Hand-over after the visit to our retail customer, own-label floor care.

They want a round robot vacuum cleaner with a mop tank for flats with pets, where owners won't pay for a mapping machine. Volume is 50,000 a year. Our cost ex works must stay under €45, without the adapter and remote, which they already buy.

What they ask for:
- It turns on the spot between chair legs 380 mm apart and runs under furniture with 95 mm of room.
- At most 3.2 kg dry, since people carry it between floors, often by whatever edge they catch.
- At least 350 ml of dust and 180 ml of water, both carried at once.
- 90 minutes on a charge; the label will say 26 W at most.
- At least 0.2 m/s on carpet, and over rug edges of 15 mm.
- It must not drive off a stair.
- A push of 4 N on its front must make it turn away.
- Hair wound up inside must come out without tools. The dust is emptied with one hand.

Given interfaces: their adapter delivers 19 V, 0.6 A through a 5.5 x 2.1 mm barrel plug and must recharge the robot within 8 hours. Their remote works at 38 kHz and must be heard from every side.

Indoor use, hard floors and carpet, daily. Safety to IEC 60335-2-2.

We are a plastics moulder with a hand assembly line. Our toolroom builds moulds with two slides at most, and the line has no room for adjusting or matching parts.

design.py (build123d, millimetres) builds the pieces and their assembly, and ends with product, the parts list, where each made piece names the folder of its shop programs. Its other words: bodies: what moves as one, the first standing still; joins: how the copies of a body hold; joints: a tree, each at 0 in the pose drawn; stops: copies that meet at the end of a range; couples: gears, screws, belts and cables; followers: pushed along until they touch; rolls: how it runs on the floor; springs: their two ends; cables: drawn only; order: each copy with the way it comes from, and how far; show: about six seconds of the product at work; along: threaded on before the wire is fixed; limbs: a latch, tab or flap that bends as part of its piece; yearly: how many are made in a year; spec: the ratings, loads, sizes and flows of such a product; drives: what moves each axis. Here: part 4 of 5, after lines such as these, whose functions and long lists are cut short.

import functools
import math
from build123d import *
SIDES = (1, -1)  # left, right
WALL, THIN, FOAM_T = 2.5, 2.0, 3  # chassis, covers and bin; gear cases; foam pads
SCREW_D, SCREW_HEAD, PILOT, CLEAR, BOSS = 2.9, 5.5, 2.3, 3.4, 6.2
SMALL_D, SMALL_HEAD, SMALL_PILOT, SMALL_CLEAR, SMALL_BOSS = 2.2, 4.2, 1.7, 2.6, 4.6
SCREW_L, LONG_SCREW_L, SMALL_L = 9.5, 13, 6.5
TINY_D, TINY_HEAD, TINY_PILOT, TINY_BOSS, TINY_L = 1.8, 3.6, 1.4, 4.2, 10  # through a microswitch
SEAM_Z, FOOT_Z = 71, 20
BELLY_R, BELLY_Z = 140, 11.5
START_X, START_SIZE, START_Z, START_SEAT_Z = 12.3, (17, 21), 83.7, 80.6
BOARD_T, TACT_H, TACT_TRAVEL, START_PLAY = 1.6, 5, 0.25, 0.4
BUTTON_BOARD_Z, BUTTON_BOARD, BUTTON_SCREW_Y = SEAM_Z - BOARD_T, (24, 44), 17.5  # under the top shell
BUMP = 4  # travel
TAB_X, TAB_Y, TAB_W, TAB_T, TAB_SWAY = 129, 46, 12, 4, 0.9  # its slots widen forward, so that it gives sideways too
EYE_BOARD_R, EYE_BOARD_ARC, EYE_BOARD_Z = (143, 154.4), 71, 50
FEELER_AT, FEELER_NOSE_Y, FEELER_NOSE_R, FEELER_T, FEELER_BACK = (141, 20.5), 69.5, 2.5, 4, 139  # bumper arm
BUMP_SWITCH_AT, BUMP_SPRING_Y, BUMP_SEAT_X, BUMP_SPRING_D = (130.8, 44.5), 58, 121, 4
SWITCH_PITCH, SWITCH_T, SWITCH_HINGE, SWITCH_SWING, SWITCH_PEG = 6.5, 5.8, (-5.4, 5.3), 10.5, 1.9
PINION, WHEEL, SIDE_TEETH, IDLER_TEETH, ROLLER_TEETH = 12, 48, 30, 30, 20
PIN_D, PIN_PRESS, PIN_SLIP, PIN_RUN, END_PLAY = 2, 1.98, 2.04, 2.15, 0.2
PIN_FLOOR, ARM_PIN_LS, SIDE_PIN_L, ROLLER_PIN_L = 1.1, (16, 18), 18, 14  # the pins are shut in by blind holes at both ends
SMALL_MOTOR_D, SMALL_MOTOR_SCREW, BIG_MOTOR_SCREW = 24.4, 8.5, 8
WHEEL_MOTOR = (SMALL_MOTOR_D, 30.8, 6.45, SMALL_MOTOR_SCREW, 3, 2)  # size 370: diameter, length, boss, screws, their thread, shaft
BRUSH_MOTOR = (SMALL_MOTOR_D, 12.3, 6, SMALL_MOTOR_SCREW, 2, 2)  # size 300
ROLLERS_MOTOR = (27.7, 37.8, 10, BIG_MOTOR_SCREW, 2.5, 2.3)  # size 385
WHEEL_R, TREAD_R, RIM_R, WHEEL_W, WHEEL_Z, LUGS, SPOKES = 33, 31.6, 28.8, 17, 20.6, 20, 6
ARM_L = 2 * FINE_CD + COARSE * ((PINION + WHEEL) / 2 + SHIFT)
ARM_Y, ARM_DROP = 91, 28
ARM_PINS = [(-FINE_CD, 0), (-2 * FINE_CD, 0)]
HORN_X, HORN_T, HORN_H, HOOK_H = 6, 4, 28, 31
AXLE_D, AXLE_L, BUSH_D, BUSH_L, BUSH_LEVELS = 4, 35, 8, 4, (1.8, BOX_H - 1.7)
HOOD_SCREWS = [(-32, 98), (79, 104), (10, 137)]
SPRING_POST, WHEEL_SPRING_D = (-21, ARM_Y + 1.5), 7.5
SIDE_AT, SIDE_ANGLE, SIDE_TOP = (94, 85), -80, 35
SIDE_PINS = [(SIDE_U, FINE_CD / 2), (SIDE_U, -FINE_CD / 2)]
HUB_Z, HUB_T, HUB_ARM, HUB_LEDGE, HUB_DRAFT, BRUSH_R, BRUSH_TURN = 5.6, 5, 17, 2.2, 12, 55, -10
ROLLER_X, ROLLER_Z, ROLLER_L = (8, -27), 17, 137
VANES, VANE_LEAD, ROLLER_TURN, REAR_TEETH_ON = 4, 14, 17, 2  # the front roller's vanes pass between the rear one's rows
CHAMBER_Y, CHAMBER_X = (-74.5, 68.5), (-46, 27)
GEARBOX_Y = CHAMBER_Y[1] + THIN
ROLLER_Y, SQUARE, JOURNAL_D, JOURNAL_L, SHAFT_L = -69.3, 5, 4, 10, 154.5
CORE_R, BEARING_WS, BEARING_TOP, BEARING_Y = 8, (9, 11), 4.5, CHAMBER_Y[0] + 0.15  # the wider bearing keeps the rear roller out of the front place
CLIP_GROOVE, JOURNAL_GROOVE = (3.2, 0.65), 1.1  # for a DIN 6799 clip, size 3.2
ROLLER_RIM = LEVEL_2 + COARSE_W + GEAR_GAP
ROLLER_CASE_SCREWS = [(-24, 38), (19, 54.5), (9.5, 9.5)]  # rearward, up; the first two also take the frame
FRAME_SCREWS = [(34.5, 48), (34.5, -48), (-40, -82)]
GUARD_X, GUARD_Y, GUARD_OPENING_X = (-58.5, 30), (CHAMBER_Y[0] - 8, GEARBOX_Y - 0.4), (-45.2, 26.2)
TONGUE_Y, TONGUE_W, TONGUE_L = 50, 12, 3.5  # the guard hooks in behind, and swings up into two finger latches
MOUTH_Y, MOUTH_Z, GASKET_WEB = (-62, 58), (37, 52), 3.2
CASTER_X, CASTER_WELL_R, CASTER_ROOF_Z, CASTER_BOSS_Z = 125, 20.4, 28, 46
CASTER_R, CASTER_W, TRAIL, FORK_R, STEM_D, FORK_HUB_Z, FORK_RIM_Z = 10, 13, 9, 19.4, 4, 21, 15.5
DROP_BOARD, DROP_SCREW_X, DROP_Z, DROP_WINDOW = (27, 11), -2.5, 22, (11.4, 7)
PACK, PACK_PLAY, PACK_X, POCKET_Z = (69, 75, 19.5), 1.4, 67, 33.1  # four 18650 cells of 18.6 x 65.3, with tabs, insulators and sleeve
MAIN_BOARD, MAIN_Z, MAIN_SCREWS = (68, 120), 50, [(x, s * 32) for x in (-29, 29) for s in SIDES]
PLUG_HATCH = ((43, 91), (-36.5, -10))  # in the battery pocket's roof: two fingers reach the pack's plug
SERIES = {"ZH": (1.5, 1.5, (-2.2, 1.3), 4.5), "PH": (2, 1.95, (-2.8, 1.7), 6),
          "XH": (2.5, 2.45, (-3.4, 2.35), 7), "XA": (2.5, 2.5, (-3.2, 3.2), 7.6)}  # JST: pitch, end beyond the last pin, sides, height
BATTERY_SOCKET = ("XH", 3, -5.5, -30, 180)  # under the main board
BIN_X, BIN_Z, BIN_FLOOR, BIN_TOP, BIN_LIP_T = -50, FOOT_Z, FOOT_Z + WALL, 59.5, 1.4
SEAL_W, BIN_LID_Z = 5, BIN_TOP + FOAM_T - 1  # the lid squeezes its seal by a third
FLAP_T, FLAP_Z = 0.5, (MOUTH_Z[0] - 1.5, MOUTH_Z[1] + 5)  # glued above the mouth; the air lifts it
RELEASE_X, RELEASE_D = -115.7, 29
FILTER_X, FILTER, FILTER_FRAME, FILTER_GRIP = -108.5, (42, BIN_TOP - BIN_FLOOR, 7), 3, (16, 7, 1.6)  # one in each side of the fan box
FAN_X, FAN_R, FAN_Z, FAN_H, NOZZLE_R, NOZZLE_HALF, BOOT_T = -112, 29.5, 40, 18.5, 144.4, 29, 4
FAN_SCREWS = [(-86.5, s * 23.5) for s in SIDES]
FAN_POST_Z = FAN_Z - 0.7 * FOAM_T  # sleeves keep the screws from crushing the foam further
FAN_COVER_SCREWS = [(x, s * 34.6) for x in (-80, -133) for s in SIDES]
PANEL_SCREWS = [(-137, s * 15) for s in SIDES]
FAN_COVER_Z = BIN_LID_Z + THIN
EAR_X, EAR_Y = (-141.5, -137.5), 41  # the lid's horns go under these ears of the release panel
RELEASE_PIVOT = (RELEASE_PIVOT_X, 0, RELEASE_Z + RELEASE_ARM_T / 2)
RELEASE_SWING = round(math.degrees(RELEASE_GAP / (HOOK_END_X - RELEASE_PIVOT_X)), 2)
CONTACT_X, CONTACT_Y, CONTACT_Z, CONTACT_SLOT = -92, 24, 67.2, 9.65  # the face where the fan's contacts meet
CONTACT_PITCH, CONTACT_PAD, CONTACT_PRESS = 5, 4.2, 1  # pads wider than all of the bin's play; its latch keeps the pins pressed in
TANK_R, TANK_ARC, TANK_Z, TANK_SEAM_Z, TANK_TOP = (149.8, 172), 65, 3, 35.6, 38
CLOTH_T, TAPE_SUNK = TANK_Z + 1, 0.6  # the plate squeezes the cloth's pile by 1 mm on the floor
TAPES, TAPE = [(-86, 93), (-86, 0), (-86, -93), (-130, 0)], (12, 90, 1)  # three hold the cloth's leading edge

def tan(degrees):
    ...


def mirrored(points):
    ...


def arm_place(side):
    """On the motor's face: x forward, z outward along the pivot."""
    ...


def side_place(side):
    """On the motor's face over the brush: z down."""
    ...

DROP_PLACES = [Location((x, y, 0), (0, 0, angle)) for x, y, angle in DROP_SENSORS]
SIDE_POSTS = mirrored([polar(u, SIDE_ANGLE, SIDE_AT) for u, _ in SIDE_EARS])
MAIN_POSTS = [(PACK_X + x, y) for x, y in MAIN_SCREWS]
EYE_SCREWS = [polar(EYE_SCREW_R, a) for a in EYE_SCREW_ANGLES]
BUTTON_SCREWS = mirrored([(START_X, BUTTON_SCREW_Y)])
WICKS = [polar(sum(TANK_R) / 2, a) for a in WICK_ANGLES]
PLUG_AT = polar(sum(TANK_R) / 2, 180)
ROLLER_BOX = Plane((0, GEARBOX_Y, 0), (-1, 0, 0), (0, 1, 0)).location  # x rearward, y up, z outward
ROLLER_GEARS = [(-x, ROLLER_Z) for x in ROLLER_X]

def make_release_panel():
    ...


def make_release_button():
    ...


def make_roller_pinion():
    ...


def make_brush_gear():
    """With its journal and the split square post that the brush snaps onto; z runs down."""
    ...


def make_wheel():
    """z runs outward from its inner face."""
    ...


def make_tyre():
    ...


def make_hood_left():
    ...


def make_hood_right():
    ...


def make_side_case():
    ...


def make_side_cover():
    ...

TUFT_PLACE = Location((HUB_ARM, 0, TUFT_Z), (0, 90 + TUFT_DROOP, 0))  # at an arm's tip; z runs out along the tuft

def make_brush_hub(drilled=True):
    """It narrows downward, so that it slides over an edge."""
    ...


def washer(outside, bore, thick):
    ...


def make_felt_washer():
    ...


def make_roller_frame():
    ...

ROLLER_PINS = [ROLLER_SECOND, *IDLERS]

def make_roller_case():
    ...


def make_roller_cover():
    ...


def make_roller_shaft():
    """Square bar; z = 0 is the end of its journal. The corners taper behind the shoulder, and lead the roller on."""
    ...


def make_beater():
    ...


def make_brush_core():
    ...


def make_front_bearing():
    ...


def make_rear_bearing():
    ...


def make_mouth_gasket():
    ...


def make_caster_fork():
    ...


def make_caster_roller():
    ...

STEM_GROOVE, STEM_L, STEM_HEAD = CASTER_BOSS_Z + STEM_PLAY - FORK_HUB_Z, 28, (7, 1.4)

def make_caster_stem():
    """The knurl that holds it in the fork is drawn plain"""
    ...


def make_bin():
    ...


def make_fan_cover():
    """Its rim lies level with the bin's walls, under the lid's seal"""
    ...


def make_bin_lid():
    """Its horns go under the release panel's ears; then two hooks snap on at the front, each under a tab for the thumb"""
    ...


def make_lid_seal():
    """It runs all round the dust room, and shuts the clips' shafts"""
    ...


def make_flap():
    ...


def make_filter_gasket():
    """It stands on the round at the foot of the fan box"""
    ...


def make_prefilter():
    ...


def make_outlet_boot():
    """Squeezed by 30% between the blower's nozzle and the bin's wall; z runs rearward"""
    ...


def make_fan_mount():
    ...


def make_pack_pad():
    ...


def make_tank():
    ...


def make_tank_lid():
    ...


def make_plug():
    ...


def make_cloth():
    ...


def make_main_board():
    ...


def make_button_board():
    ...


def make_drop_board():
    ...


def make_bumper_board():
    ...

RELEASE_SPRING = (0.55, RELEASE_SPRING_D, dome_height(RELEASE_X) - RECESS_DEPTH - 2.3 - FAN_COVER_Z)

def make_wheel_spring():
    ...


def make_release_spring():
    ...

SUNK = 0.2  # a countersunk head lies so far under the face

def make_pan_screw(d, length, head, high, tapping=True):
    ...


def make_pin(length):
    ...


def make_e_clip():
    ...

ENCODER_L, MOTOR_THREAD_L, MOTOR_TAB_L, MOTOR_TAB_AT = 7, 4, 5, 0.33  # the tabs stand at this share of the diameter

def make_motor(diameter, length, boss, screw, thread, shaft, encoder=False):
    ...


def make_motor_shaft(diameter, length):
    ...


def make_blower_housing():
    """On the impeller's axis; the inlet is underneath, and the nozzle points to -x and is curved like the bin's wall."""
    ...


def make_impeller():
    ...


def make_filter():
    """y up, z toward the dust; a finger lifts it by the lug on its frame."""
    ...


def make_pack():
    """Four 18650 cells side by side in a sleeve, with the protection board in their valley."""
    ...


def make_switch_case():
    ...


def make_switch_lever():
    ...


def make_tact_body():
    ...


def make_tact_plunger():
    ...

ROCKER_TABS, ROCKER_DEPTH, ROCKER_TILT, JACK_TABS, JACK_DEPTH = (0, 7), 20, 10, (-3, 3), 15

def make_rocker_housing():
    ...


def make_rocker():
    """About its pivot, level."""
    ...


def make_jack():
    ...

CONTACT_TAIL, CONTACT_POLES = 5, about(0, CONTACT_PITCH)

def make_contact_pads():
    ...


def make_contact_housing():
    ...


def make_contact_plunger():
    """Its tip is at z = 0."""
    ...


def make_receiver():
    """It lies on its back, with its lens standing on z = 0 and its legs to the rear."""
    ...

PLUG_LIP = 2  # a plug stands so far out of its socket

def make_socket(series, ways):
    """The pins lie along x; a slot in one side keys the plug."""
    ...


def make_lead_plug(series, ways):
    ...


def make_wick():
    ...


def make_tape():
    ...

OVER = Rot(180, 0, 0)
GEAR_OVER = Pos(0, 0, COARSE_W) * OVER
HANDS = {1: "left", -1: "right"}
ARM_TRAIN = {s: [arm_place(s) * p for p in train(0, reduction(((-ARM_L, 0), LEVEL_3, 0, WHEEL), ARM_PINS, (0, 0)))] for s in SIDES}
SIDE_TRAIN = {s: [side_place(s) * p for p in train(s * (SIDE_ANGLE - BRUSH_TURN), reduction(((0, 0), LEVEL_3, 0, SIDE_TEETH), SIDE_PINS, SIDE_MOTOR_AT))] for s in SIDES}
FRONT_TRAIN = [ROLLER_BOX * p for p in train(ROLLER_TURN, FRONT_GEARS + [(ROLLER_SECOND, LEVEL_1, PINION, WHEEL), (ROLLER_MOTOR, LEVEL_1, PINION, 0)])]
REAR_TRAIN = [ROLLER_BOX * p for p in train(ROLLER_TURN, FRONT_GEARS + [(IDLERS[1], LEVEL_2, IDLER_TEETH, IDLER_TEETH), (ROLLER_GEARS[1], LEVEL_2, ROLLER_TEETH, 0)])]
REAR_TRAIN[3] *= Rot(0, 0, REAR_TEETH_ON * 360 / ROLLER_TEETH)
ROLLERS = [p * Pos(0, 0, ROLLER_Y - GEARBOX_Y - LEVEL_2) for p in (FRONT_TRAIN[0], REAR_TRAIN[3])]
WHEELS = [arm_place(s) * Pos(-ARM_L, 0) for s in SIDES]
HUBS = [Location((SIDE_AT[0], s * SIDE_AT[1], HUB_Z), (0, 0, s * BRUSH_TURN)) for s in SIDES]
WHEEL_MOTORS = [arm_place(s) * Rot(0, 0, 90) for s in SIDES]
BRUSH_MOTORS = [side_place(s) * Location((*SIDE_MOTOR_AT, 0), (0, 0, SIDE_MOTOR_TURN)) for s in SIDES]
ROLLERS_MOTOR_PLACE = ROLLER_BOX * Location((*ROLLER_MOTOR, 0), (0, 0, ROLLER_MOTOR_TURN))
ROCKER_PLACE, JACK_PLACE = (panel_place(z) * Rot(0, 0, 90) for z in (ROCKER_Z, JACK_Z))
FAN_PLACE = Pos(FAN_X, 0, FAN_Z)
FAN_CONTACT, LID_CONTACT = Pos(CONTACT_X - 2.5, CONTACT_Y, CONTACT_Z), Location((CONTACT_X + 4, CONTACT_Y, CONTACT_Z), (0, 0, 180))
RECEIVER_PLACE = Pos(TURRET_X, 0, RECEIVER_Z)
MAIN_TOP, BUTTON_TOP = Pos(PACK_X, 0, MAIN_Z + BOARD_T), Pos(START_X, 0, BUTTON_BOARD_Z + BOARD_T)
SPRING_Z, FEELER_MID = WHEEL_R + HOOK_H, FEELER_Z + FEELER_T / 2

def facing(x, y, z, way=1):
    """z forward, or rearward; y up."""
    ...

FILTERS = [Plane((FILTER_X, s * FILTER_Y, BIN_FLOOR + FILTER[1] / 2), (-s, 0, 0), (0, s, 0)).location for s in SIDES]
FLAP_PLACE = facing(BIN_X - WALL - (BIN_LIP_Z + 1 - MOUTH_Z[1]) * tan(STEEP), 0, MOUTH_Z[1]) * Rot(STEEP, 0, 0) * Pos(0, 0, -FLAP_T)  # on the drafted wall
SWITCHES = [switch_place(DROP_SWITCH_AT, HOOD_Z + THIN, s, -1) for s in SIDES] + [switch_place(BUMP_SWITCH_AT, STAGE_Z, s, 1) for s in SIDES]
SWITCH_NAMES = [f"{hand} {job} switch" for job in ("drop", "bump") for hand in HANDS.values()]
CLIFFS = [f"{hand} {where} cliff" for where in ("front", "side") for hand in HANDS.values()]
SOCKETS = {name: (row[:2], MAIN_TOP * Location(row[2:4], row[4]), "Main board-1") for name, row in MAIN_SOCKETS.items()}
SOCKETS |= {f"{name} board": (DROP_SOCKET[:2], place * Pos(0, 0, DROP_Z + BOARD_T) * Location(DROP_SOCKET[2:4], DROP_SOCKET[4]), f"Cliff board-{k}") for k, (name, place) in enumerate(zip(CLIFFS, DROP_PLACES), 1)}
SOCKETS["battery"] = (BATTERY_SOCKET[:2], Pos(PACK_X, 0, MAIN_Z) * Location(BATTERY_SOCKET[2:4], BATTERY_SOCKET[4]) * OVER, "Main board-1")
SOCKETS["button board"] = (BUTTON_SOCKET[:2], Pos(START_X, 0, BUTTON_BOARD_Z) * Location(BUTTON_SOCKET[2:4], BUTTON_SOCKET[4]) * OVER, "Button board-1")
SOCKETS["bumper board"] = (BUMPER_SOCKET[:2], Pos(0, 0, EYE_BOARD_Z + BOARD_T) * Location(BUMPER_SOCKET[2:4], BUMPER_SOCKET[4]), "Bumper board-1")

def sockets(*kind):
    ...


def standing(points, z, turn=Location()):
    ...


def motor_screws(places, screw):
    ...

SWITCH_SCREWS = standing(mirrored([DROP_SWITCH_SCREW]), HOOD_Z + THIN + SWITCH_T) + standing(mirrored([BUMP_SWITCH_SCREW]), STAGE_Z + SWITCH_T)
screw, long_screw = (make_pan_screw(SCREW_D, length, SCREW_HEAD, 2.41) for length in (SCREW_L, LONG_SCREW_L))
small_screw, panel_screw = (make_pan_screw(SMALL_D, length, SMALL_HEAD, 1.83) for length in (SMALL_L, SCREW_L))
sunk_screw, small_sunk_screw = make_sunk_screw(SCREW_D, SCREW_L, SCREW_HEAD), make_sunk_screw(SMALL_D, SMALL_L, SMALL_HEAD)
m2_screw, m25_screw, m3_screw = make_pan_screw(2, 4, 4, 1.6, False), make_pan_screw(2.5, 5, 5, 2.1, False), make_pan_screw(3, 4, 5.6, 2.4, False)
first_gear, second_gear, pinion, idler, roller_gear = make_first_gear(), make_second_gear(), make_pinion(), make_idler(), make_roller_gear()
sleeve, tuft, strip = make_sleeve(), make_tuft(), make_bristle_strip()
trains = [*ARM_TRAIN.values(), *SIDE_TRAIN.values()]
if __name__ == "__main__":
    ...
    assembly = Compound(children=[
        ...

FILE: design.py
        *[place * Pos(0, 0, level) * washer(BUSH_D, AXLE_D + 0.02, BUSH_L) for place in WHEELS for level in BUSH_LEVELS],  # Axle bush
        *[place * Pos(0, 0, WHEEL_Z) * make_wheel() for place in WHEELS],  # Wheel
        *[place * Pos(0, 0, WHEEL_Z) * make_tyre() for place in WHEELS],  # Tyre
        Location() * make_hood_left(),  # Left wheel hood-1
        Location() * make_hood_right(),  # Right wheel hood-1
        *[place * screw for place in standing(mirrored(HOOD_SCREWS), WHEEL_R + WALL)],  # Hood screw
        *[facing(ARM_L + HORN_X, s * SPRING_POST[1], SPRING_Z, -1) * make_wheel_spring() for s in SIDES],  # Wheel spring
        *[place * washer(6, 2.7, 0.5) for place in standing(mirrored([SPRING_POST]), SPRING_Z + 0.7)],  # Spring washer
        *[place * small_screw for place in standing(mirrored([SPRING_POST]), SPRING_Z + 1.2)],  # Spring screw
        # gearing of the wheels (1, 2), the side brushes (3, 4) and the rollers (5)
        *[gears[3] * pinion for gears in trains],  # Pinion
        *[gears[2] * first_gear for gears in trains],  # First gear
        *[place * second_gear for place in [gears[1] for gears in trains] + [FRONT_TRAIN[2]]],  # Second gear
        *[arm_place(s) * Pos(*ARM_PINS[0], PIN_FLOOR) * make_pin(ARM_PIN_LS[0]) for s in SIDES],  # Wheel gear pin
        *[arm_place(s) * Pos(*ARM_PINS[1], PIN_FLOOR) * make_pin(ARM_PIN_LS[1]) for s in SIDES],  # Wheel output pin
        *[side_place(s) * place * make_pin(SIDE_PIN_L) for s in SIDES for place in standing(SIDE_PINS, PIN_FLOOR)],  # Brush gear pin
        *[place * m3_screw for place in motor_screws(WHEEL_MOTORS, SMALL_MOTOR_SCREW)],  # Wheel motor screw
        *[place * m2_screw for place in motor_screws(BRUSH_MOTORS, SMALL_MOTOR_SCREW)],  # Brush motor screw
        # side brushes
        *[side_place(s) * make_side_case() for s in SIDES],  # Brush case
        *[side_place(s) * make_side_cover() for s in SIDES],  # Brush case cover
        *[place * long_screw for place in standing(SIDE_POSTS, SIDE_TOP)],  # Brush case screw
        *[place * make_motor(*BRUSH_MOTOR) for place in BRUSH_MOTORS],  # Brush motor
        *[place * make_motor_shaft(2, 8) for place in BRUSH_MOTORS],  # Brush motor shaft
        *[SIDE_TRAIN[s][0] * make_brush_gear() for s in SIDES],  # Brush gear
        *[place * make_brush_hub() for place in HUBS],  # Brush hub
        *[place * Rot(0, 0, 120 * k) * tuft for place in HUBS for k in range(3)],  # Tuft
        *[place * Pos(0, 0, HUB_T) * make_felt_washer() for place in HUBS],  # Felt washer
        # roller head
        Location() * make_roller_frame(),  # Roller frame-1
        *[place * sunk_screw for place in standing(FRAME_SCREWS, BELLY_Z, OVER)],  # Frame screw
        facing(CHAMBER_X[0] - THIN - FOAM_T, 0, 0) * make_mouth_gasket(),  # Mouth gasket-1
        ROLLER_BOX * make_roller_case(),  # Roller case-1
        ROLLER_BOX * make_roller_cover(),  # Roller case cover-1
        *[ROLLER_BOX * place * small_sunk_screw for place in standing(ROLLER_CASE_SCREWS, ROLLER_RIM + THIN)],  # Roller case screw
        *[ROLLER_BOX * place * small_screw for place in standing(ROLLER_CASE_SCREWS[:2], -THIN, OVER)],  # Ear screw
        ROLLERS_MOTOR_PLACE * make_motor(*ROLLERS_MOTOR),  # Roller motor-1
        ROLLERS_MOTOR_PLACE * make_motor_shaft(2.3, 12),  # Roller motor shaft-1
        *[place * m25_screw for place in motor_screws([ROLLERS_MOTOR_PLACE], BIG_MOTOR_SCREW)],  # Roller motor screw
        FRONT_TRAIN[3] * make_roller_pinion(),  # Roller pinion-1
        *[ROLLER_BOX * place * make_pin(ROLLER_PIN_L) for place in standing(ROLLER_PINS, PIN_FLOOR)],  # Idler pin
        *[place * idler for place in REAR_TRAIN[1:3]],  # Idler
        *[place * GEAR_OVER * roller_gear for place in (FRONT_TRAIN[0], REAR_TRAIN[3])],  # Roller gear
        *[place * Pos(0, 0, -JOURNAL_L) * make_roller_shaft() for place in ROLLERS],  # Roller shaft
        ROLLERS[0] * make_beater(),  # Beater-1
        ROLLERS[1] * make_brush_core(),  # Brush core-1
        *[ROLLERS[1] * Rot(0, 0, 90 * k) * strip for k in range(VANES)],  # Bristle strip
        ROLLER_BOX * Pos(*ROLLER_GEARS[0], BEARING_Y - GEARBOX_Y) * make_front_bearing(),  # Front roller bearing-1
        ROLLER_BOX * Pos(*ROLLER_GEARS[1], BEARING_Y - GEARBOX_Y) * make_rear_bearing(),  # Rear roller bearing-1
        *[place * Pos(0, 0, JOURNAL_GROOVE + 0.02 - JOURNAL_L) * make_e_clip() for place in ROLLERS],  # Roller clip
        # caster
        Pos(CASTER_X, 0) * make_caster_fork(),  # Caster fork-1
        Pos(CASTER_X, 0, FORK_HUB_Z) * make_caster_stem(),  # Caster stem-1
        Pos(CASTER_X, 0, FORK_HUB_Z + STEM_GROOVE + 0.02) * make_e_clip(),  # Caster clip-1
        Location((CASTER_X - TRAIL, 0, CASTER_R), (90, 0, 0)) * make_caster_roller(),  # Caster roller-1
        Location((CASTER_X - TRAIL, 9, CASTER_R), (90, 0, 0)) * make_pin(18),  # Caster pin-1
        # bin
        Location() * make_bin(),  # Dust bin-1
        Location() * make_bin_lid(),  # Bin lid-1
        Pos(0, 0, BIN_LID_Z - FOAM_T) * make_lid_seal(),  # Lid seal-1
        FLAP_PLACE * make_flap(),  # Inlet flap-1
        Location() * make_fan_cover(),  # Fan cover-1
        Location() * make_release_panel(),  # Release panel-1
        Location() * make_release_button(),  # Release button-1
        Pos(RELEASE_X, 0, FAN_COVER_Z) * make_release_spring(),  # Release spring-1
        FAN_PLACE * make_blower_housing(),  # Blower housing-1
        FAN_PLACE * make_impeller(),  # Impeller-1
        *[place * make_fan_mount() for place in standing(FAN_SCREWS, FAN_POST_Z)],  # Fan mount
        facing(-NOZZLE_R, 0, FAN_Z + FAN_H / 2, -1) * make_outlet_boot(),  # Outlet boot-1
        *[place * make_filter() for place in FILTERS],  # Filter
        *[place * Pos(0, 0, -FOAM_T) * make_filter_gasket() for place in FILTERS],  # Filter gasket
        *[place * Pos(0, -FILTER_GRIP[2] / 2, FILTER[2]) * make_prefilter() for place in FILTERS],  # Prefilter
        *[place * sunk_screw for place in standing(FAN_COVER_SCREWS, BIN_TOP)],  # Fan cover screw
        *[place * panel_screw for place in standing(PANEL_SCREWS, BIN_LID_Z, OVER)],  # Panel screw
        FAN_CONTACT * make_contact_pads(),  # Contact pads-1
        LID_CONTACT * make_contact_housing(),  # Contact pins-1
        *[facing(CONTACT_X, CONTACT_Y + y, CONTACT_Z, -1) * make_contact_plunger() for y in CONTACT_POLES],  # Contact plunger
        # mop
        Location() * make_tank(),  # Tank-1
        Location() * make_tank_lid(),  # Tank lid-1
        Pos(*PLUG_AT, TANK_Z + 0.4) * make_plug(),  # Filler plug-1
        *[place * make_wick() for place in standing(WICKS, TANK_Z - 0.5)],  # Wick
        *[place * make_tape() for place in standing(TAPES, TANK_Z + TAPE_SUNK)],  # Hook tape
        Location() * make_cloth(),  # Mop cloth-1
        # electrics
        Pos(PACK_X, 0, BELLY_Z) * make_pack(),  # Battery pack-1
        Pos(PACK_X, 8, POCKET_Z - FOAM_T) * make_pack_pad(),  # Battery pad-1
        JACK_PLACE * make_jack(),  # Charging jack-1
        ROCKER_PLACE * make_rocker_housing(),  # Power switch housing-1
        ROCKER_PLACE * Location((0, 0, 1), (0, -ROCKER_TILT, 0)) * make_rocker(),  # Power switch rocker-1
        *[place * make_switch_case() for place in SWITCHES],  # Microswitch case
        *[place * make_switch_lever() for place in SWITCHES],  # Microswitch lever
        *[place * make_pan_screw(TINY_D, TINY_L, TINY_HEAD, 1.3) for place in SWITCH_SCREWS],  # Switch screw
        BUTTON_TOP * make_tact_body(),  # Start switch body-1
        BUTTON_TOP * make_tact_plunger(),  # Start switch plunger-1
        RECEIVER_PLACE * make_receiver(),  # Infrared receiver-1
        Pos(PACK_X, 0, MAIN_Z) * make_main_board(),  # Main board-1
        Pos(START_X, 0, BUTTON_BOARD_Z) * make_button_board(),  # Button board-1
        Pos(0, 0, EYE_BOARD_Z) * make_bumper_board(),  # Bumper board-1
        *[place * Pos(0, 0, DROP_Z) * make_drop_board() for place in DROP_PLACES],  # Cliff board
        *[place * screw for place in standing(MAIN_POSTS, MAIN_Z + BOARD_T)],  # Main board screw
        *[place * small_screw for place in standing(BUTTON_SCREWS, BUTTON_BOARD_Z, OVER) + standing(EYE_SCREWS, EYE_BOARD_Z, OVER) + [p * Pos(DROP_SCREW_X, 0, DROP_Z + BOARD_T) for p in DROP_PLACES]],  # Board screw
        *[place * make_socket("XA", 2) for place in sockets("XA", 2)],  # Socket XA2
        *[place * make_socket("XH", 2) for place in sockets("XH", 2)],  # Socket XH2
        *[place * make_socket("XH", 3) for place in sockets("XH", 3)],  # Socket XH3
        *[place * make_socket("PH", 2) for place in sockets("PH", 2)],  # Socket PH2
        *[place * make_socket("PH", 3) for place in sockets("PH", 3)],  # Socket PH3
        *[place * make_socket("PH", 6) for place in sockets("PH", 6)],  # Socket PH6
        *[place * make_socket("PH", 8) for place in sockets("PH", 8)],  # Socket PH8
        *[place * make_socket("ZH", 2) for place in sockets("ZH", 2)],  # Socket ZH2
        *[place * make_socket("ZH", 3) for place in sockets("ZH", 3)],  # Socket ZH3
        *[place * make_lead_plug("XA", 2) for place in sockets("XA", 2)],  # Plug XA2
        *[place * make_lead_plug("XH", 2) for place in sockets("XH", 2)],  # Plug XH2
        *[place * make_lead_plug("XH", 3) for place in sockets("XH", 3)],  # Plug XH3
        *[place * make_lead_plug("PH", 2) for place in sockets("PH", 2)],  # Plug PH2
        *[place * make_lead_plug("PH", 3) for place in sockets("PH", 3)],  # Plug PH3
        *[place * make_lead_plug("PH", 6) for place in sockets("PH", 6)],  # Plug PH6
        *[place * make_lead_plug("PH", 8) for place in sockets("PH", 8)],  # Plug PH8
        *[place * make_lead_plug("ZH", 2) for place in sockets("ZH", 2)],  # Plug ZH2
        *[place * make_lead_plug("ZH", 3) for place in sockets("ZH", 3)],  # Plug ZH3
    ])


# ---------------------------------------------------------------- the product

X, Y, Z = [1, 0, 0], [0, 1, 0], [0, 0, 1]
BACK, RIGHT, BELOW = [-1, 0, 0], [0, -1, 0], [0, 0, -1]
GLOSS, MATT, GREY, NATURAL, SMOKED = "#141414 glossy plastic", "#262626 plastic", "#55585c plastic", "#ece8dc plastic", "#1c1418 glossy plastic"


def point(place, *local):
    return [round(v, 3) for v in (place * Pos(*local or (0, 0, 0))).position]


def way(place, *local):
    return [round(b - a, 3) for a, b in zip(point(place), point(place, *local))]


def copies(name, *numbers):
    return [f"{name}-{k}" for k in numbers]


def run(name, first, last):
    return copies(name, *range(first, last + 1))


def connector(role, name):
    """The copy of a socket or of its plug."""
    kind = SOCKETS[name][0]
    return f"{role} {kind[0]}{kind[1]}-{[n for n in SOCKETS if SOCKETS[n][0] == kind].index(name) + 1}"


def on_board(role, board):
    """All but the battery's, which is fitted from below."""
    return [connector(role, name) for name in SOCKETS if SOCKETS[name][2] == board and name != "battery"]


def made(folder, material, finish, **more):
    return {"folder": folder, "material": material, "finish": finish, **more}


def bought(name, material, finish, grams, **more):
    return {"bought": name, "material": material, "finish": finish, "grams": grams, **more}


def sunk(d, length, pitch, grams):
    thread = {"male": True, "d": d, "pitch": -pitch, "from": [0, 0, -0.6 * d], "to": [0, 0, -SUNK - length]}
    return bought(f"countersunk tapping screw ISO 7050 ST{d} x {length}", "steel", "blackened steel", grams, threads=[thread])


def motor(piece, name, sizes, grams):
    threads = [{"male": False, "d": sizes[4], "pitch": {2: 0.4, 2.5: 0.45, 3: 0.5}[sizes[4]], "from": [s * sizes[3], 0, 0], "to": [s * sizes[3], 0, -MOTOR_THREAD_L]} for s in SIDES]
    return {piece: bought(name, "steel", "zinc steel", grams, threads=threads), f"{piece} shaft": bought(name, "steel", "steel", 0.3)}


MICROSWITCH = "lever microswitch KW10, 12.8 x 5.8 x 6.5, 30 V 1 A"
ROCKER = "snap-in rocker switch KCD1, 21 x 15, 250 V 6 A"
TACT = "tact switch TS-1187, 6 x 6 x 5, 12 V 50 mA"
SPRING_PINS = "spring-pin connector, 2 poles, 3 A, stroke 1.8"
BLOWER = "brushless blower fan motor with impeller and driver, 14.4 V 12 W, 13000 rpm"

pieces = {
    "Chassis": made("chassis", "ABS", GLOSS),
    "Lid": made("lid", "ABS", GLOSS),
    "Top shell": made("top_shell", "ABS", MATT),
    "Bottom cover": made("bottom_cover", "ABS", MATT),
    "Battery door": made("battery_door", "ABS", MATT),
    "Roller guard": made("guard", "ABS", GREY),
    "Floor blade": made("blade", "TPE", "black rubber"),
    "Start button": made("start_button", "PC", "#12803a plastic"),
    "Bumper": made("bumper", "ABS", MATT),
    "Bumper cap": made("bumper_cap", "ABS", MATT),
    "Sensor window": made("window", "PC", SMOKED),
    "Bumper strip": made("bumper_strip", "rubber EPDM", "black rubber"),
    "Turret": made("turret", "PC", SMOKED),
    "Turret cap": made("turret_cap", "ABS", MATT),
    "Bumper arm": made("bumper_arm", "acetal (POM)", NATURAL),
    "Bumper spring": made("bumper_spring", "stainless steel 304", "stainless steel"),
    "Sleeve": made("sleeve", "acetal (POM)", NATURAL),
    "Left wheel case": made("arm_case_left", "ABS", GREY),
    "Right wheel case": made("arm_case_right", "ABS", GREY),
    "Wheel case cover": made("arm_cover", "ABS", GREY),
    "Axle gear": made("axle_gear", "PA6", NATURAL),
    "Axle": made("axle", "cold-heading steel C10C", "zinc steel"),
    "Wheel": made("wheel", "ABS", GREY),
    "Tyre": made("tyre", "TPE", "black rubber"),
    "Left wheel hood": made("hood_left", "ABS", MATT),
    "Right wheel hood": made("hood_right", "ABS", MATT),
    "Wheel spring": made("wheel_spring", "spring steel", "steel"),
    "Pinion": made("pinion", "acetal (POM)", NATURAL),
    "First gear": made("first_gear", "PA6", NATURAL),
    "Second gear": made("second_gear", "acetal (POM)", NATURAL),
    "Brush case": made("side_case", "acetal (POM)", MATT),
    "Brush case cover": made("side_cover", "ABS", GREY),
    "Brush gear": made("brush_gear", "PA6", NATURAL),
    "Brush hub": made("brush_hub", "PA6", MATT),
    "Felt washer": made("felt_washer", "felt", "grey felt"),
    "Roller frame": made("roller_frame", "ABS", GREY),
    "Mouth gasket": made("mouth_gasket", "foam", "black foam"),
    "Roller case": made("roller_case", "PA6", GREY),
    "Roller case cover": made("roller_cover", "PA6", GREY),
    "Roller pinion": made("roller_pinion", "PA6", NATURAL),
    "Idler": made("idler", "PA6", NATURAL),
    "Roller gear": made("roller_gear", "acetal (POM)", NATURAL),
    "Roller shaft": made("roller_shaft", "free-cutting steel 11SMnPb30", "zinc steel"),
    "Beater": made("beater", "TPE", "#8a8d90 rubber"),
    "Brush core": made("brush_core", "ABS", GREY),
    "Front roller bearing": made("front_bearing", "acetal (POM)", NATURAL),
    "Rear roller bearing": made("rear_bearing", "acetal (POM)", NATURAL),
    "Caster fork": made("caster_fork", "PA6", MATT),
    "Caster stem": made("caster_stem", "cold-heading steel C10C", "zinc steel"),
    "Caster roller": made("caster_roller", "PA6", NATURAL),
    "Dust bin": made("bin", "ABS", GLOSS),
    "Bin lid": made("bin_lid", "ABS", GREY),
    "Fan cover": made("fan_cover", "ABS", MATT),
    "Release panel": made("release_panel", "ABS", MATT),
    "Release button": made("release_button", "ABS", MATT),
    "Release spring": made("release_spring", "stainless steel 304", "stainless steel"),
    "Fan mount": made("fan_mount", "foam", "black foam"),
    "Outlet boot": made("outlet_boot", "foam", "black foam"),
    "Prefilter": made("prefilter", "foam", "grey foam"),
    "Filter gasket": made("filter_gasket", "foam", "black foam"),
    "Lid seal": made("lid_seal", "foam", "black foam"),
    "Inlet flap": made("flap", "rubber EPDM", "black rubber"),
    "Tank": made("tank", "ABS", GLOSS),
    "Tank lid": made("tank_lid", "ABS", GLOSS),
    "Filler plug": made("plug", "rubber EPDM", "black rubber"),
    "Mop cloth": made("cloth", "fabric", "grey fabric"),
    "Battery pad": made("pack_pad", "foam", "black foam"),
    "Main board": made("main_board", "FR4", "green plastic"),
    "Button board": made("button_board", "FR4", "green plastic"),
    "Bumper board": made("bumper_board", "FR4", "green plastic"),
    "Cliff board": made("drop_board", "FR4", "green plastic"),
    **{name: {"bought": "TAPPING 2.9x13"} for name in ("Shell screw", "Sleeve screw", "Brush case screw")},
    **{name: {"bought": "TAPPING 2.9x9.5"} for name in ("Hood screw", "Main board screw")},
    **{name: {"bought": "TAPPING 2.2x6.5"} for name in ("Lid screw", "Spring screw", "Ear screw", "Board screw")},
    "Panel screw": {"bought": "TAPPING 2.2x9.5"},
    "Switch screw": bought(f"pan-head screw for plastics {TINY_D} x {TINY_L}", "steel", "zinc steel", 0.2, threads=[{"male": True, "d": TINY_D, "pitch": -0.8, "from": [0, 0, 0], "to": [0, 0, -TINY_L]}]),
    **{name: sunk(SCREW_D, SCREW_L, 1.1, 0.4) for name in ("Cover screw", "Frame screw", "Fan cover screw")},
    **{name: sunk(SMALL_D, SMALL_L, 0.8, 0.2) for name in ("Wheel case screw", "Roller case screw")},
    "Wheel motor screw": {"bought": "ISO7045 M3x4"},  # with a locking patch, as are the next two
    "Brush motor screw": {"bought": "ISO7045 M2x4"},
    "Roller motor screw": {"bought": "ISO7045 M2.5x5"},
    "Spring washer": {"bought": "ISO7089 M2.5"},
    **{name: {"bought": f"ISO2338 {PIN_D}x{length}"} for name, length in (("Wheel gear pin", ARM_PIN_LS[0]), ("Wheel output pin", ARM_PIN_LS[1]), ("Brush gear pin", SIDE_PIN_L), ("Idler pin", ROLLER_PIN_L))},
    "Caster pin": bought("pin 2 x 18, knurled at one end", "steel", "steel", 0.45),  # its knurl and those of the motor shafts are drawn plain
    **{name: {"bought": "DIN6799 3.2"} for name in ("Caster clip", "Roller clip")},
    "Axle bush": bought("sintered bronze bush 4 x 8 x 4", "sintered bronze", "bronze", 1),
    **motor("Wheel motor", "brushed DC motor 370 with Hall encoder and knurled shaft, 12 V 3 W, 6000 rpm", WHEEL_MOTOR, 60),
    **motor("Brush motor", "flat brushed DC motor 300 with knurled shaft, 12 V 0.8 W, 6500 rpm", BRUSH_MOTOR, 22),
    **motor("Roller motor", "small brushed DC motor 385 with knurled shaft, 12 V, 9500 rpm", ROLLERS_MOTOR, 75),
    "Blower housing": bought(BLOWER, "PBT-GF30", "black plastic", 66),
    "Impeller": bought(BLOWER, "PBT-GF30", "black plastic", 24),
    "Filter": bought("pleated filter element E11 with pull lug, 42 x 37 x 7", "paper", "white plastic", 4),
    "Tuft": bought("tuft of nylon bristles, 2 x 45", "PA6", "dark grey plastic", 0.25, flexible=True),
    "Bristle strip": bought(f"nylon bristle strip, 3 x {ROLLER_L}", "PA6", "dark grey plastic", 2.2),
    "Wick": bought("felt wick 4 x 9", "felt", "white felt", 0.05),
    "Hook tape": bought(f"self-adhesive hook-and-loop tape {TAPE[0]} x {TAPE[1]}", "PA6", "black plastic", 0.5),
    "Battery pack": bought("lithium-ion battery pack 4S1P 18650, 14.4 V 2.6 Ah, with protection board and thermistor", "steel", "blue plastic", 210),
    "Charging jack": bought("snap-in DC socket 5.5 x 2.1, 24 V 2 A", "PA6", "black plastic", 1.6),
    "Power switch housing": bought(ROCKER, "pa66", "black plastic", 2.8),

    "Power switch rocker": bought(ROCKER, "pa66", "black plastic", 0.9),
    "Microswitch case": bought(MICROSWITCH, "pbt", "black plastic", 0.5),
    "Microswitch lever": bought(MICROSWITCH, "stainless steel 301", "stainless steel", 0.1),
    "Start switch body": bought(TACT, "pa6", "black plastic", 0.25),
    "Start switch plunger": bought(TACT, "pom", "grey plastic", 0.03),
    "Infrared receiver": bought("infrared receiver 38 kHz, 3.3 V", "epoxy", "black plastic", 0.4),
    "Contact pins": bought(SPRING_PINS, "PBT-GF30", "black plastic", 0.6),
    "Contact plunger": bought(SPRING_PINS, "brass C360", "brass", 0.06),
    "Contact pads": bought("target-pad connector, 2 poles, 3 A", "PBT-GF30", "black plastic", 0.5),
    **{f"Socket {series}{ways}": bought(f"JST {series} board socket, {ways} ways", "pa66", "white plastic", 0.08 * ways) for (series, ways), _, _ in SOCKETS.values()},
    **{f"Plug {series}{ways}": bought(f"JST {series} crimp plug, {ways} ways", "pa66", "white plastic", 0.06 * ways) for (series, ways), _, _ in SOCKETS.values()},
}

bodies, joints, joins, couples, followers, stops, springs, drives, groups = {"frame": ["Chassis-1"]}, [], [], [], [], [], [], [], []


def joint(name, kind, on, members, at, axis, **more):
    """A joint, and the body of the same name that it moves."""
    bodies[name] = members
    joints.append({"name": name, "type": kind, "on": on, "moves": name, "at": at, "axis": axis, **more})


def gearing(on, axis, drive, driver, stages):
    """Gears that follow a joint one after the other: name, copies (the gear first), place, ratio."""
    for name, members, place, ratio in stages:
        joint(name, "hinge", on, members, point(place), axis)
        couples.append({"follows": name, "drive": drive, "ratio": ratio, "between": [members[0], driver]})
        drive, driver = name, members[0]


def three_stages(label, k, places, last, shaft):
    return [(f"{label} second gear", [f"Second gear-{k}"], places[1], -last / PINION), (f"{label} first gear", [f"First gear-{k}"], places[2], -WHEEL / PINION),
            (f"{label} rotor", [f"Pinion-{k}", shaft], places[3], -WHEEL / PINION)]


def put(names, source=None, travel=30):
    names = [names] if isinstance(names, str) else names
    return {"put": names, "from": source, "travel": travel} if source else {"put": names}


def swung_in(names, at, axis, angle, *path):
    """It leaves its place by turning, and then by straight moves."""
    return put(names) | {"turn": {"at": at, "axis": axis, "angle": angle}, "path": list(path)}


def group(name, *steps):
    groups.append({"group": name, "steps": list(steps)})


for k, (s, hand) in enumerate(HANDS.items(), 1):
    out, inward, case, hood = [0, s, 0], [0, -s, 0], f"{hand.title()} wheel case-1", f"{hand.title()} wheel hood-1"
    pins, motor_fixing, cover_fixing = [f"Wheel gear pin-{k}", f"Wheel output pin-{k}"], run("Wheel motor screw", 2 * k - 1, 2 * k), run("Wheel case screw", 3 * k - 2, 3 * k)
    # wheel: 64 to 1 on a sprung arm
    arm, wheel, bushes = f"{hand} arm", f"{hand} wheel", run("Axle bush", 2 * k - 1, 2 * k)
    joint(arm, "hinge", "frame", [case, f"Wheel case cover-{k}", f"Wheel motor-{k}", *bushes, *pins, *motor_fixing, *cover_fixing],
          point(arm_place(s)), RIGHT, range=[0, ARM_DROP], lifted=True, holds_by="load")
    joint(wheel, "hinge", arm, [f"Axle gear-{k}", f"Axle-{k}", f"Wheel-{k}", f"Tyre-{k}"], point(WHEELS[k - 1]), Y)
    gearing(arm, Y, wheel, f"Axle gear-{k}", three_stages(wheel, k, ARM_TRAIN[s], WHEEL, f"Wheel motor shaft-{k}"))
    drives.append({"joint": wheel, "by": [f"Wheel motor-{k}", f"Wheel motor shaft-{k}"], "rated": 0.11, "peak": 0.4, "speed": 450})
    stops += [{"joint": arm, "at": end, "between": [case, hood]} for end in (0, ARM_DROP)]
    springs.append({"copy": f"Wheel spring-{k}", "from": [arm, [ARM_L + HORN_X + HORN_T, s * SPRING_POST[1], SPRING_Z]], "to": ["frame", [SPRING_POST[0] - SMALL_BOSS / 2, s * SPRING_POST[1], SPRING_Z]]})
    joins += [[f"Pinion-{k}", f"Wheel motor shaft-{k}", "press"], [bushes[0], case, "press"], [bushes[1], f"Wheel case cover-{k}", "press"], [f"Axle-{k}", f"Axle gear-{k}", "press"],
              [f"Axle-{k}", f"Wheel-{k}", "press"], [f"Tyre-{k}", f"Wheel-{k}", "overmould"]]
    group(f"{hand} axle", put(f"Axle gear-{k}"), put(f"Axle-{k}", out))
    group(f"{hand} cover", put(f"Wheel case cover-{k}"), put(bushes[1], out))
    group(f"{hand} tyred wheel", put(f"Wheel-{k}"), put(f"Tyre-{k}", inward))
    group(f"{hand} wheel module", put(case), put([f"Wheel motor-{k}", f"Wheel motor shaft-{k}"], inward), put(motor_fixing, out), put(f"Pinion-{k}", out), put(pins + bushes[:1], out),
          put(f"First gear-{k}", out), put(f"Second gear-{k}", out), put(f"@{hand} axle", out), put(f"@{hand} cover", out), put(cover_fixing, out), put(f"@{hand} tyred wheel", out))
    # side brush: 40 to 1
    brush, tufts, n = f"{hand} brush", run("Tuft", 3 * k - 2, 3 * k), k + 2
    joint(brush, "hinge", "frame", [f"Brush gear-{k}", f"Brush hub-{k}", f"Felt washer-{k}", *tufts], point(HUBS[k - 1]), [0, 0, -s])
    gearing("frame", [0, 0, -s], brush, f"Brush gear-{k}", three_stages(brush, n, SIDE_TRAIN[s], SIDE_TEETH, f"Brush motor shaft-{k}"))
    drives.append({"joint": brush, "by": [f"Brush motor-{k}", f"Brush motor shaft-{k}"], "rated": 0.023, "peak": 0.08, "speed": 900})
    joins += [[f"Pinion-{n}", f"Brush motor shaft-{k}", "press"], [f"Brush hub-{k}", f"Brush gear-{k}", "snap"]] + [[name, f"Brush hub-{k}", "glue"] for name in tufts]
    group(f"{hand} brush motor", put(f"Brush case cover-{k}"), put([f"Brush motor-{k}", f"Brush motor shaft-{k}"], Z), put(run("Brush motor screw", 2 * k - 1, 2 * k), BELOW), put(f"Pinion-{n}", BELOW))
    group(f"{hand} brush case", put(f"Brush case-{k}"), put(run("Brush gear pin", 2 * k - 1, 2 * k), Z), put(f"Brush gear-{k}", Z), put(f"Second gear-{n}", Z), put(f"First gear-{n}", Z))
    group(f"{hand} side brush", put(f"Brush hub-{k}"), *[put(name, way(HUBS[k - 1] * Rot(0, 0, 120 * i) * TUFT_PLACE, 0, 0, 1), 12) for i, name in enumerate(tufts)])
    # bumper arm
    feeler = f"{hand} bumper arm"
    joint(feeler, "hinge", "frame", [f"Bumper arm-{k}"], [FEELER_AT[0], s * FEELER_AT[1], FEELER_MID], [0, 0, s], range=[0, 5])
    followers.append({"joint": feeler, "between": [f"Bumper arm-{k}", "Bumper-1"], "toward": -1})
    springs.append({"copy": f"Bumper spring-{k}", "from": ["frame", [BUMP_SEAT_X, s * BUMP_SPRING_Y, FEELER_MID]], "to": [feeler, [FEELER_BACK, s * BUMP_SPRING_Y, FEELER_MID]]})
    group(feeler, put(f"Bumper arm-{k}"), put(f"Bumper spring-{k}", BACK))

# rollers: 6.7 to 1, turning toward each other
joint("rollers", "hinge", "frame", ["Roller gear-1", "Roller shaft-1", "Beater-1", "Roller clip-1"], point(ROLLERS[0]), Y)
gearing("frame", Y, "rollers", "Roller gear-1", [("front idler", ["Idler-1"], FRONT_TRAIN[1], -ROLLER_TEETH / IDLER_TEETH), ("roller second gear", ["Second gear-5"], FRONT_TRAIN[2], -IDLER_TEETH / PINION),
                                                  ("roller rotor", ["Roller pinion-1", "Roller motor shaft-1"], FRONT_TRAIN[3], -WHEEL / PINION)])
gearing("frame", Y, "front idler", "Idler-1", [("rear idler", ["Idler-2"], REAR_TRAIN[2], -1),
                                                ("rear roller", ["Roller gear-2", "Roller shaft-2", "Brush core-1", "Roller clip-2", *run("Bristle strip", 1, 4)], ROLLERS[1], -IDLER_TEETH / ROLLER_TEETH)])
drives.append({"joint": "rollers", "by": ["Roller motor-1", "Roller motor shaft-1"], "rated": 0.04, "peak": 0.12, "speed": 7200})
joins += [[name, "Brush core-1", "press"] for name in run("Bristle strip", 1, 4)]
joins.append(["Brush core-1", "Roller shaft-2", "glue"])  # the square drives it; cyanoacrylate, wicked 10 mm in at the driven end, keeps it from sliding
joins += [["Roller pinion-1", "Roller motor shaft-1", "press"], ["Beater-1", "Roller shaft-1", "press"], ["Mouth gasket-1", "Roller frame-1", "glue"]]
joins += [[f"Roller clip-{k}", f"Roller shaft-{k}", "snap"] for k in (1, 2)] + [["Roller guard-1", "Chassis-1", "snap"], ["Floor blade-1", "Roller guard-1", "glue"]]
group("front roller", put("Roller shaft-1"), put("Beater-1", RIGHT, 150), put("Front roller bearing-1", RIGHT), put("Roller clip-1", way(ROLLERS[0], -1, 0, 0), 8))
group("rear roller", put("Roller shaft-2"), put("Brush core-1", RIGHT, 150), put(run("Bristle strip", 1, 4), Y, 150), put("Rear roller bearing-1", RIGHT), put("Roller clip-2", way(ROLLERS[1], -1, 0, 0), 8))
group("roller gearbox", put("Roller case-1"), put(["Roller motor-1", "Roller motor shaft-1"], RIGHT), put(run("Roller motor screw", 1, 2), Y), put("Roller pinion-1", Y), put(run("Idler pin", 1, 3), Y),
      put("Second gear-5", Y), put("Idler-1", Y), put("Idler-2", Y), put(run("Roller gear", 1, 2), Y), put("Roller case cover-1", Y), put(run("Roller case screw", 1, 3), Y))
group("roller head", put("Roller frame-1"), put("@roller gearbox", Y, 60), put(run("Ear screw", 1, 2), RIGHT, 10), put("Mouth gasket-1", BACK))
group("guard", put("Roller guard-1"), put("Floor blade-1", BELOW))

# caster
joint("caster swivel", "hinge", "frame", ["Caster fork-1", "Caster stem-1", "Caster pin-1", "Caster clip-1"], [CASTER_X, 0, FORK_HUB_Z], Z)
joint("caster roller", "hinge", "caster swivel", ["Caster roller-1"], [CASTER_X - TRAIL, 0, CASTER_R], Y)
joins += [["Caster stem-1", "Caster fork-1", "press"], ["Caster pin-1", "Caster fork-1", "press"], ["Caster clip-1", "Caster stem-1", "snap"]]
group("caster", put("Caster fork-1"), put("Caster stem-1", BELOW, 40), put("Caster roller-1", BELOW), put("Caster pin-1", Y))

# bumper
joint("bumper", "slide", "frame", ["Bumper-1", "Bumper cap-1", "Sensor window-1", "Bumper strip-1", "Turret-1", "Turret cap-1", "Infrared receiver-1", "Bumper board-1", *run("Board screw", 3, 6),
                                   connector("Socket", "bumper board"), connector("Plug", "bumper board")], [TAB_X, 0, FOOT_Z], BACK, range=[0, BUMP])
stops += [{"joint": "bumper", "at": 0, "between": ["Bumper-1", "Sleeve-1"]}, {"joint": "bumper", "at": BUMP, "between": ["Bumper-1", "Chassis-1"]}]
joins.append(["Bumper cap-1", "Bumper-1", "weld"])  # ultrasonic; the energy director that melts away is left off
joins += [["Sensor window-1", "Bumper-1", "glue"], ["Bumper strip-1", "Bumper-1", "glue"], ["Turret-1", "Bumper cap-1", "glue"], ["Turret cap-1", "Turret-1", "glue"], ["Infrared receiver-1", "Turret-1", "glue"]]

# bin with fan, latch and mop
joint("bin", "slide", "frame", ["Dust bin-1", "Bin lid-1", "Fan cover-1", "Release panel-1", "Release spring-1", "Blower housing-1", "Outlet boot-1", "Lid seal-1", "Inlet flap-1", "Contact pads-1", *run("Fan mount", 1, 2),
                                *run("Filter", 1, 2), *run("Filter gasket", 1, 2), *run("Prefilter", 1, 2),
                                *run("Sleeve", 5, 6), *run("Sleeve screw", 5, 6), *run("Fan cover screw", 1, 4), *run("Panel screw", 1, 2), "Tank-1", "Tank lid-1", "Filler plug-1", "Mop cloth-1", *run("Wick", 1, len(WICKS)), *run("Hook tape", 1, len(TAPES))],
      [BIN_X, 0, BIN_Z], BACK, range=[0, 110], comes_out=True, after={"release": RELEASE_SWING}, holds_by=["Release button-1", "Lid-1"])
joint("release", "hinge", "bin", ["Release button-1"], list(RELEASE_PIVOT), Y, range=[0, RELEASE_SWING])
joint("fan", "hinge", "bin", ["Impeller-1"], point(FAN_PLACE), BELOW)
drives.append({"joint": "fan", "by": ["Blower housing-1", "Impeller-1"], "rated": 0.006, "peak": 0.012, "speed": 78000})
stops += [{"joint": "release", "at": 0, "between": ["Release button-1", "Release panel-1"]}, {"joint": "release", "at": RELEASE_SWING, "between": ["Release button-1", "Fan cover-1"]}]
springs.append({"copy": "Release spring-1", "from": ["bin", [RELEASE_X, 0, FAN_COVER_Z]], "to": ["release", [RELEASE_X, 0, FAN_COVER_Z + RELEASE_SPRING[2]]]})
joins.append(["Tank lid-1", "Tank-1", "weld"])  # ultrasonic; the energy director that melts away is left off
joins += [["Bin lid-1", "Dust bin-1", "snap"], ["Tank-1", "Dust bin-1", "snap"], ["Filler plug-1", "Tank-1", "press"], ["Outlet boot-1", "Blower housing-1", "glue"],
          ["Contact pads-1", "Fan cover-1", "glue"], ["Contact pins-1", "Top shell-1", "glue"], ["Lid seal-1", "Bin lid-1", "glue"], ["Inlet flap-1", "Dust bin-1", "glue"]]
FLAP_OPEN = 60
limbs = [{"name": "flap", "of": "Inlet flap-1", "box": [[-70, FLAP_Z[0] - MOUTH_Z[1] - 1, -1], [70, 0, 1]], "at": point(FLAP_PLACE), "axis": Y, "range": [0, FLAP_OPEN]}]
for k, (s, y) in enumerate(zip(SIDES, CONTACT_POLES), 1):
    joint(f"spring pin {k}", "slide", "frame", [f"Contact plunger-{k}"], [CONTACT_X, CONTACT_Y + y, CONTACT_Z], X, range=[-CONTACT_PRESS, 0.8])
    followers.append({"joint": f"spring pin {k}", "between": [f"Contact plunger-{k}", "Contact pads-1"], "toward": -1})
    joins.append([f"Filter gasket-{k}", f"Filter-{k}", "glue"])
    group(f"{HANDS[s]} filter", put(f"Filter-{k}"), put(f"Filter gasket-{k}", [0, -s, 0]), put(f"Prefilter-{k}", [0, s, 0]))
group("bin lid", put("Bin lid-1"), put("Lid seal-1", BELOW))
joins += [[name, "Tank-1", "press"] for name in run("Wick", 1, len(WICKS))] + [[name, "Tank-1", "glue"] for name in run("Hook tape", 1, len(TAPES))]
joins += [[name, "Mop cloth-1", "sew"] for name in run("Hook tape", 1, len(TAPES))]
group("blower", put(["Blower housing-1", "Impeller-1"]), put("Outlet boot-1", BACK))
group("latch", put("Fan cover-1"), put("Contact pads-1", Z), put("Release spring-1", Z), put("Release button-1", Z), put("Release panel-1", Z), put(run("Panel screw", 1, 2), BELOW))
group("mop", put("Tank-1"), put(run("Wick", 1, len(WICKS)), Z, 40), put("Tank lid-1", Z), put("Filler plug-1", BELOW), put(run("Hook tape", 1, len(TAPES)), BELOW), put("Mop cloth-1", BELOW))
group("dust bin", put("Dust bin-1"), put("Inlet flap-1") | {"path": [[-5, 0, 0], [0, 0, 40]]}, put(run("Fan mount", 1, 2), Z, 40), put("@blower", Z, 40), put(run("Sleeve", 5, 6), Z), put(run("Sleeve screw", 5, 6), Z),
      put("@latch", Z), put(run("Fan cover screw", 1, 4), Z), *[put(f"@{hand} filter", Z, 60) for hand in HANDS.values()],
      swung_in("@bin lid", [EAR_X[1], 0, FAN_COVER_Z], Y, -4, [7, 0, 0.5], [0, 0, 30]))

# switches, boards and plugs
for k, (name, place, presser) in enumerate(zip(SWITCH_NAMES, SWITCHES, ["Left wheel case-1", "Right wheel case-1", *run("Bumper arm", 1, 2)]), 1):
    joint(name, "hinge", "frame", [f"Microswitch lever-{k}"], point(place, *SWITCH_HINGE, SWITCH_T / 2), way(place, 0, 0, -1), range=[0, SWITCH_SWING])
    followers.append({"joint": name, "between": [f"Microswitch lever-{k}", presser], "toward": -1})
joint("power", "hinge", "frame", ["Power switch rocker-1"], point(ROCKER_PLACE, 0, 0, 1), way(ROCKER_PLACE, 0, 1, 0), range=[0, 2 * ROCKER_TILT])
joint("start", "slide", "frame", ["Start button-1"], [START_X, 0, START_Z], BELOW, range=[-START_PLAY, TACT_TRAVEL])
joint("start switch", "slide", "frame", ["Start switch plunger-1"], point(BUTTON_TOP, 0, 0, TACT_H), BELOW, range=[0, TACT_TRAVEL])
followers.append({"joint": "start switch", "between": ["Start switch plunger-1", "Start button-1"], "toward": -1})
joins += [["Charging jack-1", "Chassis-1", "snap"], ["Power switch housing-1", "Chassis-1", "snap"], ["Start switch body-1", "Button board-1", "solder"], ["Battery pad-1", "Chassis-1", "glue"]]
for name, (_, _, board_copy) in SOCKETS.items():
    joins += [[connector("Socket", name), board_copy, "solder"], [connector("Plug", name), connector("Socket", name), "press"]]  # a plug holds by its contacts and friction lock, and pulls out by hand
for board_copy in ["Bumper board-1", *run("Cliff board", 1, 4)]:
    group(board_copy.lower(), put(board_copy), put(on_board("Socket", board_copy), Z))
group("main board", put("Main board-1"), put(on_board("Socket", "Main board-1"), Z), put(connector("Socket", "battery"), BELOW))
group("button board", put("Button board-1"), put(["Start switch body-1", "Start switch plunger-1"], Z), put(on_board("Socket", "Button board-1"), BELOW))
group("top shell", put("Top shell-1"), put("@button board", BELOW), put(run("Board screw", 1, 2), BELOW), put(on_board("Plug", "Button board-1"), BELOW),
      put(["Contact pins-1", *run("Contact plunger", 1, 2)], BELOW))
group("turret", put("Turret-1"), put("Turret cap-1", Z), put("Infrared receiver-1", BELOW))
group("cap", put("Bumper cap-1"), put("@turret", Z), put("@bumper board-1", BELOW), put(run("Board screw", 3, 6), BELOW), put(on_board("Plug", "Bumper board-1"), Z, 8))
group("bumper", put("Bumper-1"), put("Sensor window-1", BACK), put("Bumper strip-1", X), put("@cap", Z, 40))

OUTWARD = way(JACK_PLACE, 0, 0, 1)
SHELL_PLUGS, BUMPER_PLUGS = ([connector("Plug", name) for name in names] for names in (("fan", "button"), ("bumper", "turret")))  # they go in through the top shell's hatches
order = groups + [
    put("Chassis-1"), put("Charging jack-1", OUTWARD), put(["Power switch housing-1", "Power switch rocker-1"], OUTWARD),
    *[put(f"@cliff board-{k}", Z, 60) for k in range(1, 5)], put(run("Board screw", 7, 10), Z), put([connector("Plug", f"{name} board") for name in CLIFFS], Z),
    put("@caster", BELOW, 40), put("Caster clip-1", BACK, 8), put("@roller head", Z, 75), put(run("Frame screw", 1, 3), BELOW),
    *[put(f"@{hand} {unit}", Z, 75) for hand in HANDS.values() for unit in ("brush case", "brush motor", "wheel module")], put(run("Brush case screw", 1, 4), Z),
    put(["Left wheel hood-1", "Right wheel hood-1"], Z, 45), put(run("Hood screw", 1, 6), Z), *[put([f"Microswitch case-{k}", f"Microswitch lever-{k}"], Z) for k in range(1, 5)],
    put(run("Switch screw", 1, 4), Z), put(run("Wheel spring", 1, 2), Z), put(run("Spring washer", 1, 2), Z), put(run("Spring screw", 1, 2), Z),
    *[put(f"@{hand} bumper arm", Z, 40) for hand in HANDS.values()], put(run("Sleeve", 3, 4), Z), put(run("Sleeve screw", 3, 4), Z),
    put("@main board", Z), put(run("Main board screw", 1, 4), Z), put([plug for plug in on_board("Plug", "Main board-1") if plug not in SHELL_PLUGS + BUMPER_PLUGS], Z),
    put("@top shell", Z), put(SHELL_PLUGS, Z), put("@bumper", X, 160), put(run("Sleeve", 1, 2), BELOW), put(run("Sleeve screw", 1, 2), BELOW), put(BUMPER_PLUGS, Z),
    put("Start button-1", Z), put("Lid-1", Z), put(run("Shell screw", 1, 6), BELOW, 65), put(run("Lid screw", 1, 2), BELOW, 65), put("@dust bin", BACK, 130),
    put("Bottom cover-1", BELOW), put(run("Cover screw", 1, 8), BELOW), put("Battery pad-1", BELOW, 40),
    put(connector("Plug", "battery"), BELOW, 50), put("Battery pack-1", BELOW, 40), put("Battery door-1", BELOW), put(run("Cover screw", 9, 10), BELOW),
    *[swung_in(f"@{name} roller", [x, GEARBOX_Y + 2.5, ROLLER_Z], X, 5.5, [0, -5, -0.5], [0, 0, -40]) for name, x in zip(("front", "rear"), ROLLER_X)],
    swung_in("@guard", [GUARD_X[0], 0, BELLY_Z], Y, 11, [TONGUE_L + 0.7, 0, -0.4], [0, 0, -30]),
    put(run("Felt washer", 1, 2), BELOW), *[put(f"@{hand} side brush", BELOW) for hand in HANDS.values()],
    put("@mop", BELOW, 40),
]

# Leads
POWER_WIRE, WIRE, SLEEVED = 1.5, 1.1, 2.6  # 22 and 26 AWG; six cores of 28 AWG, or eight of 30
RED, BLACK, YELLOW = "red rubber", "black rubber", "yellow rubber"


def lead(corners, d, finish, first="frame", last="frame"):
    """Straight runs between corners that are rounded to over three diameters; the last run belongs to the body last."""
    corners = [Vector(*c) for c in corners]
    runs = [(b - a).normalized() for a, b in zip(corners, corners[1:])]
    points = [(corners[0], runs[0])]
    for corner, before, after in zip(corners[1:], runs, runs[1:]):
        cut = 3.1 * d * tan(before.get_angle(after) / 2)
        points += [(corner - before * cut, before), (corner + after * cut, after)]
    points.append((corners[-1], runs[-1]))
    through = [[last if k >= len(points) - 2 else first, [round(v, 2) for v in at], [round(v, 3) for v in heading]] for k, (at, heading) in enumerate(points)]
    return {"d": d, "finish": finish, "through": through}


def off_plug(name, z, offset=0):
    """The top of a plug, and the first corner at the height z."""
    (series, _), place, _ = SOCKETS[name]
    top = point(place, offset, 0, SERIES[series][3] + PLUG_LIP)
    return [top, [*top[:2], z]]


def wires(name, z, via, ends, d=WIRE, spread=(0.6, 0.6, 0.6), last="frame"):
    """One wire from each pin of a plug, side by side through the corners via, and each along its own end."""
    (series, ways), _, _ = SOCKETS[name]
    steps = [k - (ways - 1) / 2 for k in range(ways)]
    return [lead(off_plug(name, z, n * SERIES[series][0]) + [Vector(*v) + Vector(*spread) * 2 * n for v in via] + end, d, colour, last=last)
            for n, end, colour in zip(steps, ends, [RED, YELLOW, BLACK] if ways == 3 else [RED, BLACK])]


def onto(place, tabs, approach):
    """The last straight run onto each tab."""
    return [[point(place, *(Vector(*tab) + Vector(*approach))), point(place, *tab)] for tab in tabs]


def onto_plug(name, z):
    """The last run onto each of a plug's three pins."""
    return [off_plug(name, z, n * SERIES["PH"][0])[::-1] for n in (-1, 0, 1)]


def motor_tabs(sizes):
    return [(s * MOTOR_TAB_AT * sizes[0], 0, -sizes[1] - MOTOR_TAB_L) for s in SIDES]


SWITCH_TABS = [(x, -5, SWITCH_T / 2) for x in (-5.08, 0)]  # common, under the lever's hinge, and normally open
CONTACT_TABS = [(-CONTACT_TAIL, y, 0) for y in CONTACT_POLES]
RECEIVER_TABS = [(-6, y, -3.2) for y in (-2.54, 2.54, 0)]  # supply, output and ground, in the plug's order: legs 3, 1 and 2 of a TSOP4838 or VS1838B
LOOP_Z, LOOP_X, LOOP_Y = BELLY_Z + PACK[2] + 5, (PACK_X + BATTERY_SOCKET[2], PLUG_HATCH[0][1] - 6), PLUG_HATCH[1][1] - 5  # the pack's lead lies in a loop in the hatch, so that the pack comes out still plugged in
cables = wires("battery", LOOP_Z, [], [[(LOOP_X[0] + k, LOOP_Y - k, LOOP_Z), (LOOP_X[1] - k, LOOP_Y - k, LOOP_Z), (LOOP_X[1] - k, -30, LOOP_Z), (LOOP_X[1] - k, -30, BELLY_Z + PACK[2])]
                                       for k in (2.5, 0, -2.5)], POWER_WIRE)
cables += wires("rocker", 66, [(20, -30, 66), (-38, -70, 62), (-38, -102, 62)], onto(ROCKER_PLACE, [(x, 0, -ROCKER_DEPTH) for x in ROCKER_TABS], (0, 0, -10)), POWER_WIRE, (0.8, 0.8, 0))
